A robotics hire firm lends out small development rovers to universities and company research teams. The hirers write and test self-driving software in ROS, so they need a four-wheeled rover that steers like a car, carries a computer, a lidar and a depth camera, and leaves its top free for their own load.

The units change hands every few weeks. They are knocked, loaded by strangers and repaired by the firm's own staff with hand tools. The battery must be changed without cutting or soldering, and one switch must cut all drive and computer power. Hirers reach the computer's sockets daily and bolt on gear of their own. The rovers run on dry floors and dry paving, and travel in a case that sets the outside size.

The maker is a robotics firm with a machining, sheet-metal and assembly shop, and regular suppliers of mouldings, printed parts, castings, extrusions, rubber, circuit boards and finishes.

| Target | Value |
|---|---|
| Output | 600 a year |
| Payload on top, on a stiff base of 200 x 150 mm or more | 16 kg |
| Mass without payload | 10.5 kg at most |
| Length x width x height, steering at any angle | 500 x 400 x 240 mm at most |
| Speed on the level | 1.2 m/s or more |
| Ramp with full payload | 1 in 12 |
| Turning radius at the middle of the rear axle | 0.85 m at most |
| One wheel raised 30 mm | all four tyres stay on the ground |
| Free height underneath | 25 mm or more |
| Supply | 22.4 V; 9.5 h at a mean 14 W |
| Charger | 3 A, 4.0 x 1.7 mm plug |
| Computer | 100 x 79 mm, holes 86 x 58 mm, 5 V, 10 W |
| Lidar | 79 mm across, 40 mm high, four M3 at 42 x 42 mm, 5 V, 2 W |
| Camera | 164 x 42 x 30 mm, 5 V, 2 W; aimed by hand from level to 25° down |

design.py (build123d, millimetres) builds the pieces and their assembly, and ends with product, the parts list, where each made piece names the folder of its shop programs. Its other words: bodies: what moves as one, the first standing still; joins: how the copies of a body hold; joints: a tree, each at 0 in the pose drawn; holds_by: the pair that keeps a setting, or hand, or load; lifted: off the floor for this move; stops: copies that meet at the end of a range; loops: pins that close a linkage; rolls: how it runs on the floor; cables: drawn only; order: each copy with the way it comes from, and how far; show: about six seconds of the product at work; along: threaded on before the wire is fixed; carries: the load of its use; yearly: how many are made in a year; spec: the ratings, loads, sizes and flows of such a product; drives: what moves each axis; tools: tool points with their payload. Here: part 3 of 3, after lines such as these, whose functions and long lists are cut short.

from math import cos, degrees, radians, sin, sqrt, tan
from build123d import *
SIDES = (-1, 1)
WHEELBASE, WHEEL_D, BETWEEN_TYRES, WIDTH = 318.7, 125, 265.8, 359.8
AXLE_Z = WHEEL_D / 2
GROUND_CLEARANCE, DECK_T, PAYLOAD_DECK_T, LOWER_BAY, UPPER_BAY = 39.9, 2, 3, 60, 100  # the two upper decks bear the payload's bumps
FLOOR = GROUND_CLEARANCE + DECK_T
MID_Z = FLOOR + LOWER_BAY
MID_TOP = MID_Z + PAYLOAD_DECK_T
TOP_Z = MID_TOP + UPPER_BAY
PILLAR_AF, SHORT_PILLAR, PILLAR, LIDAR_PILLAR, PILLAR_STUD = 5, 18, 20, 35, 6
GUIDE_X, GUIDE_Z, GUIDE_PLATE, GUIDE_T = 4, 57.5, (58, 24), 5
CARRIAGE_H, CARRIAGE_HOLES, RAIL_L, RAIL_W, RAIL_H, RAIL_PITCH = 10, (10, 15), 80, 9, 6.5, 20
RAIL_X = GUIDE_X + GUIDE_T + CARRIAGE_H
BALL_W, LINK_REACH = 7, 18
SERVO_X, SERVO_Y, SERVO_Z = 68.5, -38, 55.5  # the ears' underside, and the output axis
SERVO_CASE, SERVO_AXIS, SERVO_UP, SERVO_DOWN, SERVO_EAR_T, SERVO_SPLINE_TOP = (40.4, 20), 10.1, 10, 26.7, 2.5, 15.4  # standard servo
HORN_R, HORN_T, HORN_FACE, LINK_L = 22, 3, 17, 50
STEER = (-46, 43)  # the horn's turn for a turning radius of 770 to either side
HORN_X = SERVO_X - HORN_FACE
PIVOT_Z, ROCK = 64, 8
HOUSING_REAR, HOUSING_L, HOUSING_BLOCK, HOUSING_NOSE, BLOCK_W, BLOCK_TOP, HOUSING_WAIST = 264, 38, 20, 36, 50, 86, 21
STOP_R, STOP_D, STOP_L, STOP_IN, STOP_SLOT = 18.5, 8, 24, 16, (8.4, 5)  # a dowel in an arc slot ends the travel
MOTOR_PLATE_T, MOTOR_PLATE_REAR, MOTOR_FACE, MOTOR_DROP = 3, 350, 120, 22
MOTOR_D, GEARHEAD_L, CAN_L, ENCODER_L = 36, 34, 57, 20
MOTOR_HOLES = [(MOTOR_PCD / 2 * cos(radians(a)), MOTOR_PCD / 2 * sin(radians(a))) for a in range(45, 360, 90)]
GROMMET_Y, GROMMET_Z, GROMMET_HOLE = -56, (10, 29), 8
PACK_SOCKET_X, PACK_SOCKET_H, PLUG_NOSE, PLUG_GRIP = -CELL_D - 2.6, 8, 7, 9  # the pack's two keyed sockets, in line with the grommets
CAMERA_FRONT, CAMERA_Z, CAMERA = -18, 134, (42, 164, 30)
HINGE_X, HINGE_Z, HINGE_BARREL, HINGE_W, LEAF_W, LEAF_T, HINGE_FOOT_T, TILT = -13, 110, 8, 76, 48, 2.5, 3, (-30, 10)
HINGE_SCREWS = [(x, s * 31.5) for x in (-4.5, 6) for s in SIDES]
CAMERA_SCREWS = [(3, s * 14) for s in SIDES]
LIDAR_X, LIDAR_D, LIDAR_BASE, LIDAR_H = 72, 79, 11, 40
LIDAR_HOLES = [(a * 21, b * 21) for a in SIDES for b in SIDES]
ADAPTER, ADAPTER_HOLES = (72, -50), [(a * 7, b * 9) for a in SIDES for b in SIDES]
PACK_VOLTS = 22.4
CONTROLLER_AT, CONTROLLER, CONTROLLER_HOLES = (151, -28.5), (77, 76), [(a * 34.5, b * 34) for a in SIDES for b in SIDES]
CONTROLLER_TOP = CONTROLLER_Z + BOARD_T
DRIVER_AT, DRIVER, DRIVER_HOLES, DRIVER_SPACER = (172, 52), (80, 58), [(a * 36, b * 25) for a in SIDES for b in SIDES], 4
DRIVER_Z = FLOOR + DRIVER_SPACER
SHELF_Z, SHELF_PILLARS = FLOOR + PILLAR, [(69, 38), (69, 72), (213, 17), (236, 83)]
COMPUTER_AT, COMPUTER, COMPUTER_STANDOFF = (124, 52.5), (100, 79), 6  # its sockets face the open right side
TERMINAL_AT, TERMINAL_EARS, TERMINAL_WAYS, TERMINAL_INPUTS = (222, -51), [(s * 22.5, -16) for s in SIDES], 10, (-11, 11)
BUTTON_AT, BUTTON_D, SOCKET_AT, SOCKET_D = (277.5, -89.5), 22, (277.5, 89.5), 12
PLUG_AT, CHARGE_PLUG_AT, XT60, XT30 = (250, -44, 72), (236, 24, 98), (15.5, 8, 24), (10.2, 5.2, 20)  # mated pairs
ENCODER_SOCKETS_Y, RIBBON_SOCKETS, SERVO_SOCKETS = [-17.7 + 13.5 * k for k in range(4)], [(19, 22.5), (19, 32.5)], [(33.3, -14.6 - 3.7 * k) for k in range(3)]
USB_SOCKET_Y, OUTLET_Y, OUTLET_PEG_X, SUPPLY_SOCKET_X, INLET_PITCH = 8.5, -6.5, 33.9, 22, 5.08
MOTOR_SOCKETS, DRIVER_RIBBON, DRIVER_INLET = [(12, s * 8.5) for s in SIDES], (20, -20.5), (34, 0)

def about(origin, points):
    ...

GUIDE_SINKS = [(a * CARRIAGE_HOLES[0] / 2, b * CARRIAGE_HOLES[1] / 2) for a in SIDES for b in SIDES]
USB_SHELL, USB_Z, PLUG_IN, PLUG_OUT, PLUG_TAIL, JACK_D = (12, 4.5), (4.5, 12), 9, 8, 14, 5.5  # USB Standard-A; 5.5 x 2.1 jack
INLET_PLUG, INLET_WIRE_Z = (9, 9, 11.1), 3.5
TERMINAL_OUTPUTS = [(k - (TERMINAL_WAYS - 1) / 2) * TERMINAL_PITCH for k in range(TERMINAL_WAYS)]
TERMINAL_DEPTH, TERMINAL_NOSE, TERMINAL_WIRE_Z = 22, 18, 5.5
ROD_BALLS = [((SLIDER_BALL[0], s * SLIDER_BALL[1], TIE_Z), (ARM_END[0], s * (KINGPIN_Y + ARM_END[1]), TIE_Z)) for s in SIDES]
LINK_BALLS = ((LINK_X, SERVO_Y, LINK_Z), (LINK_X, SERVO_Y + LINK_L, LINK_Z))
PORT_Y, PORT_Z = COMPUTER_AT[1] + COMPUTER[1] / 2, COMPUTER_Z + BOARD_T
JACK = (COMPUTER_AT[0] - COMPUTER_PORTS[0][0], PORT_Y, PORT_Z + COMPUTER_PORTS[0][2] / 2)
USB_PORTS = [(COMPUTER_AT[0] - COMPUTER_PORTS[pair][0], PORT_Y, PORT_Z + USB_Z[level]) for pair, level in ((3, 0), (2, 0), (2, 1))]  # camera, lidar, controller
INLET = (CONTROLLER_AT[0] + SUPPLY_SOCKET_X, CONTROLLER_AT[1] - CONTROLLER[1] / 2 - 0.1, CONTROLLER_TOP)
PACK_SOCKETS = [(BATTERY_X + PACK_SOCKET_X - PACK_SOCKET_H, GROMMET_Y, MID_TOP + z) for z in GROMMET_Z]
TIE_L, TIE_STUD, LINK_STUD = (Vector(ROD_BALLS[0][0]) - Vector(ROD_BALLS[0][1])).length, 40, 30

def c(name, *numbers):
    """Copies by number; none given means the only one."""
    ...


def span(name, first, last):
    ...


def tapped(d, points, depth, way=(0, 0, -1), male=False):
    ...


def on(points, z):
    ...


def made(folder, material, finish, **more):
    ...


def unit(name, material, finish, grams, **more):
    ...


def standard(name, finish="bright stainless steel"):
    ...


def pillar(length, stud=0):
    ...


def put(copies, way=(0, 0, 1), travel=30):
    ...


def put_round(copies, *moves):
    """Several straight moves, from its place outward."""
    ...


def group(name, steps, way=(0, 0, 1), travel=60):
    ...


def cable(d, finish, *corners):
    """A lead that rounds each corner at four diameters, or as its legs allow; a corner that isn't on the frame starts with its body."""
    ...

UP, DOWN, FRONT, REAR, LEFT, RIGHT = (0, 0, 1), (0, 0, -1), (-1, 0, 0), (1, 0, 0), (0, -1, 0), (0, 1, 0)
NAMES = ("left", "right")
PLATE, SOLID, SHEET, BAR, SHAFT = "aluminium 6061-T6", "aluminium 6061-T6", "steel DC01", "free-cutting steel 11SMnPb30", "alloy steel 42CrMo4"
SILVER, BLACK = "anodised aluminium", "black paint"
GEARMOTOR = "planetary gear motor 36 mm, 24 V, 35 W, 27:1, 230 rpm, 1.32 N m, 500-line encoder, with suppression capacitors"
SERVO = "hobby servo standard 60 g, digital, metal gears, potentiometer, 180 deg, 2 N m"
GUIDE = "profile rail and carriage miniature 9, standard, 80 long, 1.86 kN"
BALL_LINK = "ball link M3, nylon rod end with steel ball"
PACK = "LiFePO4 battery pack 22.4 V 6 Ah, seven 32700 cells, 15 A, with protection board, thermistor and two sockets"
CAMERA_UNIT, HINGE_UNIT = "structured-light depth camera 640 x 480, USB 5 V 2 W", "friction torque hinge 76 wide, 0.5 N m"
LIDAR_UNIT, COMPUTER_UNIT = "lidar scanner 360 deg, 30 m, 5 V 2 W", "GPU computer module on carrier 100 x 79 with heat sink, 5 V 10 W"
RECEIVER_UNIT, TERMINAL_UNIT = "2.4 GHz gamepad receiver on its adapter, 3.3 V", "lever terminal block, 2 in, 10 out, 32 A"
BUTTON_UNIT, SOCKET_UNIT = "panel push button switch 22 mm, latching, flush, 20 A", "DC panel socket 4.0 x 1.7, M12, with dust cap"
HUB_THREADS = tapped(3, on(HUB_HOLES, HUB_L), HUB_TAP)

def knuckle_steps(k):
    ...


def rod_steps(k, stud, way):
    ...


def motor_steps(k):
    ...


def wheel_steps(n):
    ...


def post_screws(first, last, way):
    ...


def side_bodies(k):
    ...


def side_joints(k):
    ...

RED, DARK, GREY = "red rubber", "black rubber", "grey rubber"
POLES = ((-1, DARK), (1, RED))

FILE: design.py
def supply_cables():
    """From the pack through plugs and button to the terminals, and on to both boards."""
    (pack, _, low), (_, _, high) = (Vector(spot) - (PLUG_GRIP - 2, 0, 0) for spot in PACK_SOCKETS)
    (px, py, pz), (cx, _, cz), (bx, by), z = PLUG_AT, CHARGE_PLUG_AT, BUTTON_AT, FLOOR + TERMINAL_WIRE_Z
    feed_y, tap_y = TERMINAL_AT[1] - TERMINAL_DEPTH / 2 - TERMINAL_NOSE + 5, TERMINAL_AT[1] + TERMINAL_DEPTH / 2 - 5
    feed, tap = [TERMINAL_AT[0] + x for x in TERMINAL_INPUTS], [TERMINAL_AT[0] + x for x in TERMINAL_OUTPUTS]
    inlet_y, inlet_z, [(dx, dy)] = INLET[1] - INLET_PLUG[1] + 3, INLET[2] + INLET_WIRE_Z, about(DRIVER_AT, [DRIVER_INLET])
    return [
        *[cable(2.6, colour, (pack, GROMMET_Y - 1.4 * s, low), (178, GROMMET_Y - 1.4 * s, low), (186 - 2 * s, -76, 95), (218, py - 3.6 * s, pz), (px, py - 3.6 * s, pz)) for s, colour in POLES],
        cable(2.6, RED, (px, py - 3.6, pz), (bx + 5, py - 3.6, pz), (bx + 5, by + 8, pz)),
        cable(2.6, RED, (bx - 5, by + 8, pz), (bx - 5, -67, pz), (240, -67, 66), (238, -91, 66), (feed[1], -91, z), (feed[1], feed_y, z)),
        cable(2.6, DARK, (px, py + 3.6, pz), (274, py + 3.6, pz), (274, -59, 67), (252, -62, 60), (241, -76, 57), (241, -95, z), (feed[0], -95, z), (feed[0], feed_y, z)),
        cable(3.5, DARK, (pack, GROMMET_Y, high), (177, GROMMET_Y, high), (177, -79, 86), (222, -74, 90), (cx, -50, cz), CHARGE_PLUG_AT),
        cable(3.5, DARK, CHARGE_PLUG_AT, (cx, 52, cz), (SOCKET_AT[0], 62, 74), (*SOCKET_AT, 74), (*SOCKET_AT, MID_TOP - 16)),
        *[cable(2, colour, (x, tap_y, z), (x, turn, FLOOR + 2.2 + s), (inlet, turn, FLOOR + 2.2 + s), (inlet, -84, 48), (inlet, -84, inlet_z), (inlet, inlet_y, inlet_z))
          for (s, colour), x, turn in zip(POLES, (tap[0], tap[6]), (-28, -23)) for inlet in [INLET[0] + s * INLET_PITCH / 2]],
        *[cable(2.6, colour, (x, tap_y, z), (rise, 23, z), (rise, 23, 77), (dx, dy + 2.5 * s, 77), (dx, dy + 2.5 * s, DRIVER_Z + 8))
          for (s, colour), x, rise in zip(POLES, tap[4:6], (tap[4] + 1.4, tap[5]))],
    ]


def motor_cables():
    """Brush leads to the driver and encoder leads to the controller, each with slack at the pendulum."""
    x, outlet = WHEELBASE - MOTOR_D / 2 - 2, MOTOR_FACE - GEARHEAD_L - CAN_L + 7
    z, over, ((sx, left), (_, right)) = DRIVER_Z + 8, SHELF_Z + 9, about(DRIVER_AT, MOTOR_SOCKETS)
    plug, front, top = MOTOR_FACE - GEARHEAD_L - CAN_L - ENCODER_L - 1.5, CONTROLLER_AT[0] - CONTROLLER[0] / 2, CONTROLLER_TOP + 3
    return [
        *[cable(2, colour, ("rear axle", x, 1.2 * s - outlet, AXLE_Z + 4), ("rear axle", x, 1.2 * s - outlet, 80 - 1.2 * s), ("rear axle", x, 32 - 1.2 * s, 80 - 1.2 * s),
                (250, 36 + 1.2 * s, over), (sx, left + 2 * s, over), (sx, left + 2 * s, z)) for s, colour in POLES],
        *[cable(2, colour, ("rear axle", x, outlet + 1.2 * s, AXLE_Z), ("rear axle", 284, outlet + 1.2 * s, AXLE_Z), (245, right + 2 * s, over), (sx, right + 2 * s, over), (sx, right + 2 * s, z))
          for s, colour in POLES],
        *[cable(3, GREY, ("rear axle", WHEELBASE - 8, s * plug, AXLE_Z + 5), ("rear axle", WHEELBASE - 10, s * 5, 93), (268, s * 3, 93), (225, s * 3, 93), (100, CONTROLLER_AT[1] + y, 91),
                (100, CONTROLLER_AT[1] + y, top), (front + 2, CONTROLLER_AT[1] + y, top)) for s, y in zip(SIDES, ENCODER_SOCKETS_Y)],
    ]


def signal_cables():
    """Ribbon, servo lead, and the computer's four leads."""
    (rx, ry), (sx, sy), (dx, dy) = about(CONTROLLER_AT, [RIBBON_SOCKETS[1], SERVO_SOCKETS[1]]) + about(DRIVER_AT, [DRIVER_RIBBON])
    mouth, serial, five = CONTROLLER_AT[0] + CONTROLLER[0] / 2 - 6, CONTROLLER_AT[1] + USB_SOCKET_Y, CONTROLLER_AT[1] + OUTLET_Y
    (cx, _, cz), (lx, _, lz), (mx, _, mz) = USB_PORTS
    out, tail, low, usb_z, five_z = PORT_Y + PLUG_OUT, PLUG_TAIL - 1, FLOOR + 5, CONTROLLER_TOP + 12, CONTROLLER_TOP + 4
    sleeve, lead_z, gland_z, (ax, ay) = SERVO_X + SERVO_DOWN - 4, CAMERA_Z - 8, MID_TOP + LIDAR_PILLAR + LIDAR_BASE / 2, ADAPTER
    return [
        cable(1, GREY, (rx, ry, CONTROLLER_TOP + 7), (rx, ry, 79), (dx, dy, 79), (dx, dy, DRIVER_Z + 8)),
        *[cable(1.3, colour, (sleeve + k, SERVO_Y + SERVO_AXIS + 1, SERVO_Z), (sleeve + k, -14 - k, SERVO_Z), (150, -14 - k, SERVO_Z), (194.8 + k, sy - k, SERVO_Z), (194.8 + k, sy - k, 84 + k),
                (sx - k, sy, 84 + k), (sx - k, sy, CONTROLLER_TOP + 6)) for k, colour in ((-1.4, DARK), (0, RED), (1.4, "orange rubber"))],
        cable(3.5, DARK, (mouth, five, five_z), (214, five, five_z), (214, five, 87), (212, 30, 87), (212, out, JACK[2]), (JACK[0] + tail, out, JACK[2])),
        cable(3.5, DARK, (mouth, serial, usb_z), (221, serial, usb_z), (221, 10, 84), (221, out, mz), (mx + tail, out, mz)),
        cable(3.5, DARK, ("camera", CAMERA_FRONT + CAMERA[0] + 3, 0, lead_z), ("camera", 44, 0, lead_z), (66, 4, lead_z), (66, 4, low), (cx, 32, low), (cx, out, low), (cx, out, cz - tail)),
        cable(3.5, DARK, (LIDAR_X + LIDAR_D / 2 + 6, 0, gland_z), (133, 0, gland_z), (133, 0, 115), (ax, -4, 115), (ax, -4, MID_Z - 9.4), (ax, ay + 12, MID_Z - 9.4)),
        cable(3.5, DARK, (ax, ay - 12, MID_Z - 9.4), (ax, -78, MID_Z - 9.4), (86, -78, 72), (86, -14, 72), (100, 12, low + 2), (lx, 20, low), (lx, out, low), (lx, out, lz - tail)),
    ]


product = {
    "name": "Four-wheeled ROS development rover with Ackermann steering",
    "yearly": 600,
    "pieces": {
        "Lower deck": made("lower_deck", PLATE, SILVER),
        "Middle deck": made("middle_deck", PLATE, SILVER),
        "Top deck": made("top_deck", PLATE, SILVER),
        "Lower post": made("lower_post", "aluminium 6063-T6", SILVER),
        "Upper post": made("upper_post", "aluminium 6063-T6", SILVER),
        "Shelf": made("shelf", PLATE, SILVER),
        "Rim": made("rim", "aluminium A380", "polished aluminium", inside=BLACK),
        "Tyre": made("tyre", "rubber NR", "black rubber"),
        "Wheel cap": made("wheel_cap", "PP", "black plastic"),
        "Front hub": made("front_hub", SOLID, SILVER, threads=HUB_THREADS),
        "Rear hub": made("rear_hub", SOLID, SILVER, threads=HUB_THREADS),
        "Hub sleeve": made("hub_sleeve", BAR, "zinc steel"),
        "Knuckle": made("knuckle", SOLID, SILVER),
        "Stub axle": made("stub_axle", SHAFT, "blackened steel"),
        "Steering arm": made("steering_arm", "mild steel S235", "zinc steel"),
        "Kingpin": made("kingpin", BAR, "zinc steel"),
        "Kingpin sleeve": made("kingpin_sleeve", BAR, "zinc steel"),
        "Kingpin spacer": made("kingpin_spacer", BAR, "zinc steel"),
        "Lower cross plate": made("lower_cross_plate", PLATE, SILVER),
        "Upper cross plate": made("upper_cross_plate", PLATE, SILVER),
        "Guide plate": made("guide_plate", "mild steel S235", "zinc steel"),
        "Steering slider": made("steering_slider", SHEET, "zinc steel"),
        "Servo bracket": made("servo_bracket", SHEET, BLACK),
        "Pendulum housing": made("pendulum_housing", SOLID, "dark grey anodised aluminium"),
        "Rocker block": made("rocker_block", SOLID, "dark grey anodised aluminium"),
        "Pendulum shaft": made("pendulum_shaft", SHAFT, "blackened steel"),
        "Pendulum sleeve": made("pendulum_sleeve", BAR, "zinc steel"),
        "Clamp ring": made("clamp_ring", BAR, "zinc steel"),
        "Motor plate": made("motor_plate", PLATE, SILVER),
        "Motor bracket": made("motor_bracket", SHEET, BLACK),
        "Battery hood": made("battery_hood", SHEET, BLACK),
        "Battery tray": made("battery_tray", SHEET, BLACK),
        "Battery lid": made("battery_lid", SHEET, BLACK),
        "Battery foam": made("battery_foam", "foam", "black foam"),
        "Controller board": made("controller_board", "FR4", "green"),
        "Driver board": made("driver_board", "FR4", "black"),
        "Gearhead": unit(GEARMOTOR, "steel", "blackened steel", 185, threads=tapped(3, on(MOTOR_HOLES, 0), 7)),
        "Drive motor": unit(GEARMOTOR, "steel", BLACK, 250),
        "Encoder": unit(GEARMOTOR, "ABS", "black plastic", 25),
        "Output shaft": unit(GEARMOTOR, "steel C45", "steel", 12),
        "Servo case": unit(SERVO, "PA6-GF30", "black plastic", 58),
        "Servo output": unit(SERVO, "brass", "brass", 1.4, threads=tapped(3, [(0, 0, SERVO_SPLINE_TOP)], 6)),
        "Servo horn": unit(SERVO, "aluminium", "red anodised aluminium", 3, threads=tapped(3, [(0, -HORN_R, HORN_FACE)], HORN_T)),
        "Guide rail": unit(GUIDE, "bearing steel", "ground steel", 30),
        "Guide carriage": unit(GUIDE, "bearing steel", "ground steel", 16, threads=tapped(3, on(GUIDE_SINKS, CARRIAGE_H), 3.6)),
        "Corner bracket": unit("die-cast zinc corner bracket 18 x 18 x 15, countersunk for M4", "zinc", "chrome", 11),
        "Ball link": unit(BALL_LINK, "PA6-GF30", "black plastic", 1, threads=tapped(3, [(LINK_REACH, 0, 0)], LINK_REACH - 8, FRONT)),
        "Link ball": unit(BALL_LINK, "steel", "blackened steel", 1),
        "Tie rod": standard(f"ROD M3x{TIE_STUD}", "blackened steel"),
        "Servo rod": standard(f"ROD M3x{LINK_STUD}", "blackened steel"),
        "Battery pack": unit(PACK, "lithium iron phosphate cells", "blue plastic", 1040),
        "Protection board": unit(PACK, "FR4", "green plastic", 25),
        "Battery plug": unit("XT60 two-pole keyed plug and socket, 30 A", "PA6", "black plastic", 7),
        "Charge plug": unit("XT30 two-pole keyed plug and socket, 15 A", "PA6", "black plastic", 2),
        "Pack load plug": unit("XT60 two-pole keyed plug, 30 A", "PA6", "black plastic", 3.5),
        "Pack charge plug": unit("XT30 two-pole keyed plug, 15 A", "PA6", "black plastic", 1),
        "Inlet plug": unit("two-pole keyed screw terminal plug MC 1,5/2-ST-5,08, 8 A", "PA6 V0", "#3f9a62 plastic", 1.7),
        "Grommet": unit("rubber grommet for an 8 mm hole, 1.5 mm panel", "rubber", "black rubber", 0.5, flexible=True),
        "Depth camera": unit(CAMERA_UNIT, "ABS", "#26282a plastic", 300, threads=tapped(3, [(x - CAMERA_FRONT, y, -CAMERA[2] / 2) for x, y in CAMERA_SCREWS], 6, UP)),
        "Camera lens": unit(CAMERA_UNIT, "glass", "#59606a plastic", 1),
        "Hinge base": unit(HINGE_UNIT, "zinc", BLACK, 25, threads=tapped(3, on(about((-HINGE_X, 0), HINGE_SCREWS), MID_TOP - HINGE_Z), HINGE_FOOT_T, UP)),
        "Hinge leaf": unit(HINGE_UNIT, "zinc", BLACK, 28),
        "Lidar base": unit(LIDAR_UNIT, "aluminium", BLACK, 130, threads=tapped(3, on(LIDAR_HOLES, 0), 7, UP)),
        "Lidar window": unit(LIDAR_UNIT, "PC", "glossy black plastic", 70),
        "Lidar adapter": unit("USB serial adapter module for the lidar, 5 V", "FR4", "black plastic", 6, threads=tapped(2, on(ADAPTER_HOLES, 0), 5)),
        "Computer carrier": unit(COMPUTER_UNIT, "FR4", "black plastic", 45),
        "Computer sockets": unit(COMPUTER_UNIT, "steel", "nickel", 25),
        "Computer module": unit(COMPUTER_UNIT, "aluminium", "black anodised aluminium", 75),
        "USB plug": unit("USB plug, USB-A, angled down, moulded on its cable, 2 A", "PVC", "black plastic", 4),
        "USB side plug": unit("USB plug, USB-A, angled sideways, moulded on its cable, 2 A", "PVC", "black plastic", 4),
        "Supply plug": unit("DC plug 5.5 x 2.1, angled, moulded on its cable, 5 A", "PVC", "black plastic", 3),
        "Display": unit("OLED display module 0.96 inch, 3.3 V", "FR4", "dark blue plastic", 4),
        "Receiver adapter": unit(RECEIVER_UNIT, "FR4", "green plastic", 6),
        "Receiver socket": unit(RECEIVER_UNIT, "PA6", "white plastic", 1),
        "Gamepad receiver": unit(RECEIVER_UNIT, "ABS", "black plastic", 9),
        "Terminal block": unit(TERMINAL_UNIT, "PA6 V0", "light grey plastic", 36),
        "Minus lever": unit(TERMINAL_UNIT, "PA6 V0", "#1f6fd0 plastic", 0.3),
        "Plus lever": unit(TERMINAL_UNIT, "PA6 V0", "#e8601c plastic", 0.3),
        "Power button barrel": unit(BUTTON_UNIT, "stainless steel 304", "polished stainless steel", 26, threads=tapped(BUTTON_D, [(0, 0, 0)], 16, male=True)),
        "Power button plunger": unit(BUTTON_UNIT, "stainless steel 304", "stainless steel", 5),
        "Power button seal": unit(BUTTON_UNIT, "silicone", "#b8402e rubber", 0.1),
        "Power switch block": unit(BUTTON_UNIT, "PA6 V0", "#e07a14 plastic", 18),
        "Button nut": unit("panel nut M22 x 1", "brass", "nickel", 5, threads=tapped(BUTTON_D, [(0, 0, 0)], 3.5, UP)),
        "Charge socket": unit(SOCKET_UNIT, "PA6 V0", "black plastic", 5, threads=tapped(SOCKET_D, [(0, 0, 0)], 12, male=True)),
        "Socket cap": unit(SOCKET_UNIT, "rubber", "black rubber", 0.6),
        "Socket nut": unit("panel nut M12 x 1", "brass", "nickel", 1.5, threads=tapped(SOCKET_D, [(0, 0, 0)], 2.5, UP)),
        "Short pillar": pillar(SHORT_PILLAR),
        "Axle pillar": pillar(PILLAR, PILLAR_STUD),
        "Shelf pillar": pillar(PILLAR),
        "Lidar pillar": pillar(LIDAR_PILLAR, PILLAR_STUD),
        "Nylon spacer": unit(f"nylon spacer sleeve 3.2 x 6 x {DRIVER_SPACER}", "PA6", "white plastic", 0.1),
        "Spring washer": unit("spring lock washer M5, DIN 127 B, 5.1 x 9.2 x 1.2", "stainless steel 304", "bright stainless steel", 0.4),
        **{f"{name} bearing {ring}": {"bought": f"BEARING {size}"} for name, size in (("Wheel", 686), ("Kingpin", 688), ("Pendulum", 6901)) for ring in ("inner", "outer")},
        **{name: standard(size) for name, size in {
            "Post washer": "ISO7089 M5", "Post screw": "ISO4762 M5x16", "Rim screw": "ISO4762 M3x10", "Axle nut": "ISO7040 M5", "Arm screw": "ISO7380 M3x8",
            "Kingpin screw": "ISO4762 M5x10", "Pillar screw": "ISO7045 M3x8", "Guide plate screw": "ISO10642 M4x8", "Corner screw": "ISO10642 M4x12",
            "Locknut": "ISO10511 M4", "Rail screw": "ISO4762 M3x6", "Servo screw": "ISO7380 M3x6", "Jam nut": "ISO4035 M3", "Stop pin": f"ISO2338 {STOP_D}x{STOP_L}",
            "Ear screw": "ISO10642 M3x8", "Pendulum nut": "ISO7040 M10", "Block screw": "ISO4762 M4x10", "Clinch nut": "CLINCH M3", "Bracket screw": "ISO4762 M3x12",
            "Motor screw": "ISO7380 M3x8", "Hood screw": "ISO4762 M4x12", "Hinge screw": "ISO7380 M3x8", "Adapter screw": "ISO7045 M2x6", "Deck screw": "ISO7045 M3x14",
            "Deck nut": "ISO10511 M3", "Clinch standoff": f"STANDOFF M2.5x{COMPUTER_STANDOFF}", "Computer screw": "ISO7045 M2.5x6"}.items()},
        **{name: standard(size, "blackened steel") for name, size in {"Hub set screw": "ISO4026 M4x8", "Carriage screw": "ISO10642 M3x8", "Ball screw": "ISO4762 M3x10"}.items()},
    },
    "bodies": {
        "frame": c("Lower deck"),
        "rear axle": c("Motor plate") + c("Rocker block") + c("Pendulum shaft") + c("Stop pin") + c("Pendulum bearing inner", 1, 2) + c("Pendulum sleeve")
        + c("Clamp ring") + c("Pendulum nut") + span("Block screw", 5, 8) + c("Motor bracket", 1, 2) + span("Clinch nut", 1, 8) + span("Bracket screw", 1, 8)
        + c("Gearhead", 1, 2) + c("Drive motor", 1, 2) + c("Encoder", 1, 2) + span("Motor screw", 1, 8),
        "horn": c("Servo output") + c("Servo horn") + c("Servo screw", 5) + c("Link ball", 5) + c("Ball screw", 5),
        "servo link": c("Servo rod") + c("Ball link", 5, 6) + c("Jam nut", 5, 6),
        "slider": c("Steering slider") + c("Guide rail") + c("Rail screw", 1, 2) + c("Link ball", 1, 3, 6) + c("Ball screw", 1, 3, 6),
        **side_bodies(0), **side_bodies(1),
        "camera": c("Depth camera") + span("Camera lens", 1, 3) + c("Hinge leaf") + c("Hinge screw", 1, 2),
        "button": c("Power button plunger"),
    },
    # Each screw without a locknut or spring washer goes in with medium thread lock, which is no join of its own here
    "joins": [
        *[[f"Tyre-{n}", f"Rim-{n}", "glue"] for n in range(1, 5)],
        *[[f"Wheel cap-{n}", f"Rim-{n}", "snap"] for n in range(1, 5)],  # a blade in its notch prises it off
        *[[f"Wheel bearing outer-{n}", f"Front hub-{(n + 1) // 2}", "press"] for n in range(1, 5)],
        *[[f"Kingpin bearing outer-{n}", f"Knuckle-{(n + 1) // 2}", "press"] for n in range(1, 5)],
        *[[f"Pendulum bearing outer-{n}", "Pendulum housing-1", "press"] for n in (1, 2)],
        *[[f"Stub axle-{n}", f"Knuckle-{n}", "press"] for n in (1, 2)],
        *[[f"Clinch nut-{n}", f"Motor bracket-{(n + 3) // 4}", "press"] for n in range(1, 9)],
        *[[f"Clinch standoff-{n}", "Shelf-1", "press"] for n in range(1, 5)],
        *[[f"Grommet-{n}", "Battery hood-1", "snap"] for n in (1, 2)],
        ["Pendulum shaft-1", "Rocker block-1", "press"], ["Stop pin-1", "Rocker block-1", "press"],
        # The switch block, the dust cap and the six plugs are pushed on by hand, held by their springs or rubber, and come off again
        ["Power switch block-1", "Power button barrel-1", "press"], ["Socket cap-1", "Charge socket-1", "press"],
        *[[plug, "Computer sockets-1", "press"] for plug in c("USB plug", 1, 2) + c("USB side plug") + c("Supply plug")],
        *[[plug, "Protection board-1", "press"] for plug in c("Pack load plug") + c("Pack charge plug")],
        ["Battery pack-1", "Battery tray-1", "glue"], ["Protection board-1", "Battery pack-1", "glue"], ["Battery foam-1", "Battery lid-1", "glue"],
        ["Display-1", "Controller board-1", "solder"], ["Receiver adapter-1", "Controller board-1", "solder"],
    ],
    "joints": [
        # In use uneven ground moves the pendulum and holds it; only on a flat floor must the rover be lifted for it
        {"name": "pendulum", "type": "hinge", "on": "frame", "moves": "rear axle", "at": [HOUSING_REAR, 0, PIVOT_Z], "axis": [1, 0, 0], "range": [-ROCK, ROCK], "holds_by": "load", "lifted": True},
        {"name": "steering", "type": "hinge", "on": "frame", "moves": "horn", "at": [HORN_X, SERVO_Y, SERVO_Z], "axis": [1, 0, 0], "range": list(STEER)},
        {"name": "servo link", "type": "hinge", "on": "horn", "moves": "servo link", "at": list(LINK_BALLS[0]), "axis": [1, 0, 0]},
        {"name": "steering slide", "type": "slide", "on": "frame", "moves": "slider", "at": [RAIL_X, 0, GUIDE_Z], "axis": [0, 1, 0]},
        *side_joints(0), *side_joints(1),
        {"name": "camera tilt", "type": "hinge", "on": "frame", "moves": "camera", "at": [HINGE_X, 0, HINGE_Z], "axis": [0, 1, 0], "range": list(TILT), "holds_by": ["Hinge base-1", "Hinge leaf-1"]},
        {"name": "power button", "type": "slide", "on": "frame", "moves": "button", "at": [*BUTTON_AT, MID_TOP], "axis": [0, 0, -1], "range": [0, 3], "holds_by": ["Power button barrel-1", "Power button plunger-1"]},
    ],
    "stops": [{"joint": "pendulum", "at": s * ROCK, "between": ["Stop pin-1", "Pendulum housing-1"]} for s in SIDES],
    "loops": [{"between": ["servo link", "slider"], "at": list(LINK_BALLS[1]), "axis": [1, 0, 0]},
              *[{"between": [f"{name} tie rod", f"{name} knuckle"], "at": list(balls[1]), "axis": [0, 0, 1]} for name, balls in zip(NAMES, ROD_BALLS)]],
    "drives": [*[{"joint": f"{name} drive", "by": [f"Gearhead-{k + 1}", f"Output shaft-{k + 1}"], "rated": 1.32, "peak": 4, "speed": 230 * 6} for k, name in enumerate(NAMES)],
               {"joint": "steering", "by": ["Servo case-1", "Servo output-1"], "rated": 1.96, "peak": 1.96, "speed": 430}],
    "rolls": {"along": [-1, 0, 0], "wheels": [["left front wheel", "Tyre-1"], ["right front wheel", "Tyre-2"], ["left drive", "Tyre-3"], ["right drive", "Tyre-4"]]},
    "tools": [{"on": "Top deck-1", "at": [WHEELBASE / 2, 0, TOP_Z + PAYLOAD_DECK_T], "payload_kg": 16}],
    "carries": [{"on": ["Top deck-1"], "newtons": 157}],
    # 22.4 V, 15 A: pack, its protection board and socket, a lead with a keyed plug at each end, power button (it cuts everything) and lever terminals; 1.5 mm2 leads.
    # Charging: 3 A from the rear socket, through a lead of its own with a keyed plug at each end, to the protection board.
    # 22.4 V to the driver, behind a 15 A blade fuse: for each gearmotor (2.3 A rated, 7 A stalled) four MOSFETs of 10 mohm, limited to 8 A, a 10 A socket and two 0.75 mm2 leads.
    # 22.4 V to the controller, fused at 5 A, whose three converters give:
    #   5.1 V, 5 A on a latching power socket: the computer, and through its USB ports the camera and the lidar's adapter;
    #   6.5 V, 5 A on the servo pins: the steering servo, by a three-wire lead with its pulse;
    #   5 V, 2 A for the buzzer, and from it 3.3 V for the microcontroller, inertial sensor, display, gamepad receiver and both encoders
    #   (a four-core lead from each to its timer input).
    # A ten-way ribbon takes four PWM lines and the enable switch to the driver, and brings back a line for each motor that falls at its current limit.
    # The driver pulls all its inputs down: while the microcontroller is in reset the motors are shorted and brake, and without the ribbon they are off.
    # On the driver a low 10 A changeover relay for each motor takes it off its MOSFETs and shorts it while the supply is under 16 V.
    # While its encoder stands still, a motor gets 80% drive at most. Turning, it is held to 215 rpm (1.4 m/s), where it makes only about 15 V.
    # A USB serial lead links controller and computer. There are no brakes and no fan.
    "cables": supply_cables() + motor_cables() + signal_cables(),
    "order": [
        put(c("Lower deck")),
        *group("guide set", [
            put(c("Guide rail") + c("Guide carriage")), put(c("Steering slider"), REAR), put(c("Rail screw", 1, 2), FRONT), put(c("Guide plate"), FRONT),
            put(span("Carriage screw", 1, 4), FRONT), put(c("Corner bracket", 1, 2), FRONT), put(c("Guide plate screw", 1, 2), FRONT)]),
        put(c("Corner screw", 1, 2)), put(c("Locknut", 1, 2), DOWN),
        *group("servo set", [
            put(c("Servo bracket")), put(c("Servo case") + c("Servo output") + c("Servo horn")), put(span("Servo screw", 1, 5), FRONT)]),
        put(span("Servo screw", 6, 9), DOWN),
        *knuckle_steps(0), *knuckle_steps(1), put(c("Kingpin screw", 1, 2), DOWN),
        *rod_steps(0, c("Tie rod", 1), UP), *rod_steps(1, c("Tie rod", 2), UP), *rod_steps(2, c("Servo rod"), FRONT),
        put(span("Short pillar", 1, 8)), put(span("Shelf pillar", 1, 4)), put(span("Pillar screw", 1, 12), DOWN),
        put(c("Lower cross plate")), put(c("Pillar screw", 13, 14)), put(c("Axle pillar", 1, 2)),
        put(c("Upper cross plate")), put(c("Pillar screw", 15, 16)), put(c("Kingpin screw", 3, 4)),
        *group("pendulum set", [
            put(c("Pendulum housing")), put(c("Pendulum bearing inner") + c("Pendulum bearing outer"), REAR), put(c("Pendulum sleeve"), FRONT, 45),
            put(c("Pendulum bearing inner", 2) + c("Pendulum bearing outer", 2), FRONT),
            *group("rear axle set", [
                put(c("Rocker block")), put(c("Pendulum shaft") + c("Stop pin"), FRONT), put(c("Motor plate"), DOWN), put(span("Block screw", 5, 8), DOWN),
                *motor_steps(0), *motor_steps(1), put(span("Bracket screw", 1, 8), DOWN)], REAR, 70),
            put(c("Clamp ring"), FRONT), put(c("Pendulum nut"), FRONT)]),
        put(span("Block screw", 1, 4), DOWN),
        put(span("Nylon spacer", 1, 4)), put(c("Driver board")),
        put(c("Terminal block") + span("Minus lever", 1, 6) + span("Plus lever", 1, 6)), put(span("Deck screw", 1, 6), DOWN), put(span("Deck nut", 1, 6)),
        *group("shelf set", [put(c("Shelf")), put(span("Clinch standoff", 1, 4), DOWN)]), put(span("Pillar screw", 21, 24)),
        put(c("Computer carrier") + c("Computer sockets") + c("Computer module")), put(span("Computer screw", 1, 4)),
        *group("controller set", [put(c("Controller board")), put(c("Display")), put(c("Receiver adapter") + c("Receiver socket") + c("Gamepad receiver"))]),
        put(span("Pillar screw", 17, 20)), put(c("USB plug", 1, 2) + c("USB side plug") + c("Supply plug"), RIGHT, 12), put(c("Inlet plug"), LEFT, 12),
        put(span("Lower post", 1, 5), UP, 70), *post_screws(1, 5, DOWN),
        *group("middle deck set", [
            put(c("Middle deck")), put(c("Lidar adapter"), DOWN), put(span("Adapter screw", 1, 4)),
            *group("lidar set", [put(c("Lidar base") + c("Lidar window")), put(span("Lidar pillar", 1, 4), DOWN)]), put(span("Pillar screw", 25, 28), DOWN),
            *group("camera set", [put(c("Depth camera") + span("Camera lens", 1, 3)), put(c("Hinge base") + c("Hinge leaf"), DOWN), put(c("Hinge screw", 1, 2), DOWN)]),
            put(span("Hinge screw", 3, 6), DOWN),
            put(c("Power button barrel") + c("Power button plunger") + c("Power button seal")), put(c("Button nut"), DOWN), put(c("Power switch block"), DOWN),
            put(c("Charge socket") + c("Socket cap")), put(c("Socket nut"), DOWN),
            put(span("Upper post", 1, 4)), *post_screws(6, 9, DOWN)], UP, 80),
        put(c("Ear screw", 1, 2)), *post_screws(10, 14, UP),
        # Both battery leads are threaded through the hood's grommets and get their plugs on the bench, dead; they plug into the pack before the hood comes down
        *group("battery set", [
            put(c("Battery tray")), put(c("Battery pack") + c("Protection board"), UP, 50), put(c("Pack load plug") + c("Pack charge plug"), FRONT, 40),
            put(c("Battery lid")), put(c("Battery foam"))]),
        *group("hood set", [put(c("Battery hood")), put(c("Grommet", 1, 2), FRONT, 10)]), put(span("Hood screw", 1, 4)),
        *[put_round(c("Locknut", 3 + k, 5 + k), (0, 0, -9), (0, 50 * s, 0)) for k, s in enumerate(SIDES)],
        put_round(c("Battery plug"), (-35, 0, 0), (0, -70, 0)), put(c("Charge plug"), RIGHT, 90),
        put(c("Top deck")), *post_screws(15, 18, UP),
        *wheel_steps(1), *wheel_steps(2), *wheel_steps(3), *wheel_steps(4),
    ],
    "show": [
        {"move": {"roll": 400}, "seconds": 1.5},
        {"move": {"steering": STEER[1], "roll": 500}, "seconds": 0.8},
        {"move": {"steering": STEER[0], "roll": 600}, "seconds": 1.2},
        {"move": {"steering": 0, "camera tilt": -20, "pendulum": 5.5}, "seconds": 0.8},
        {"move": {"pendulum": -5.5}, "seconds": 0.8},
        {"move": {"pendulum": 0, "camera tilt": 0, "roll": 0}, "seconds": 1.5},
    ],
    "spec": {"size": [444.7, WIDTH, None], "grams": 9640, "volts": PACK_VOLTS, "watts": 14, "run_hours": 9.5},
}
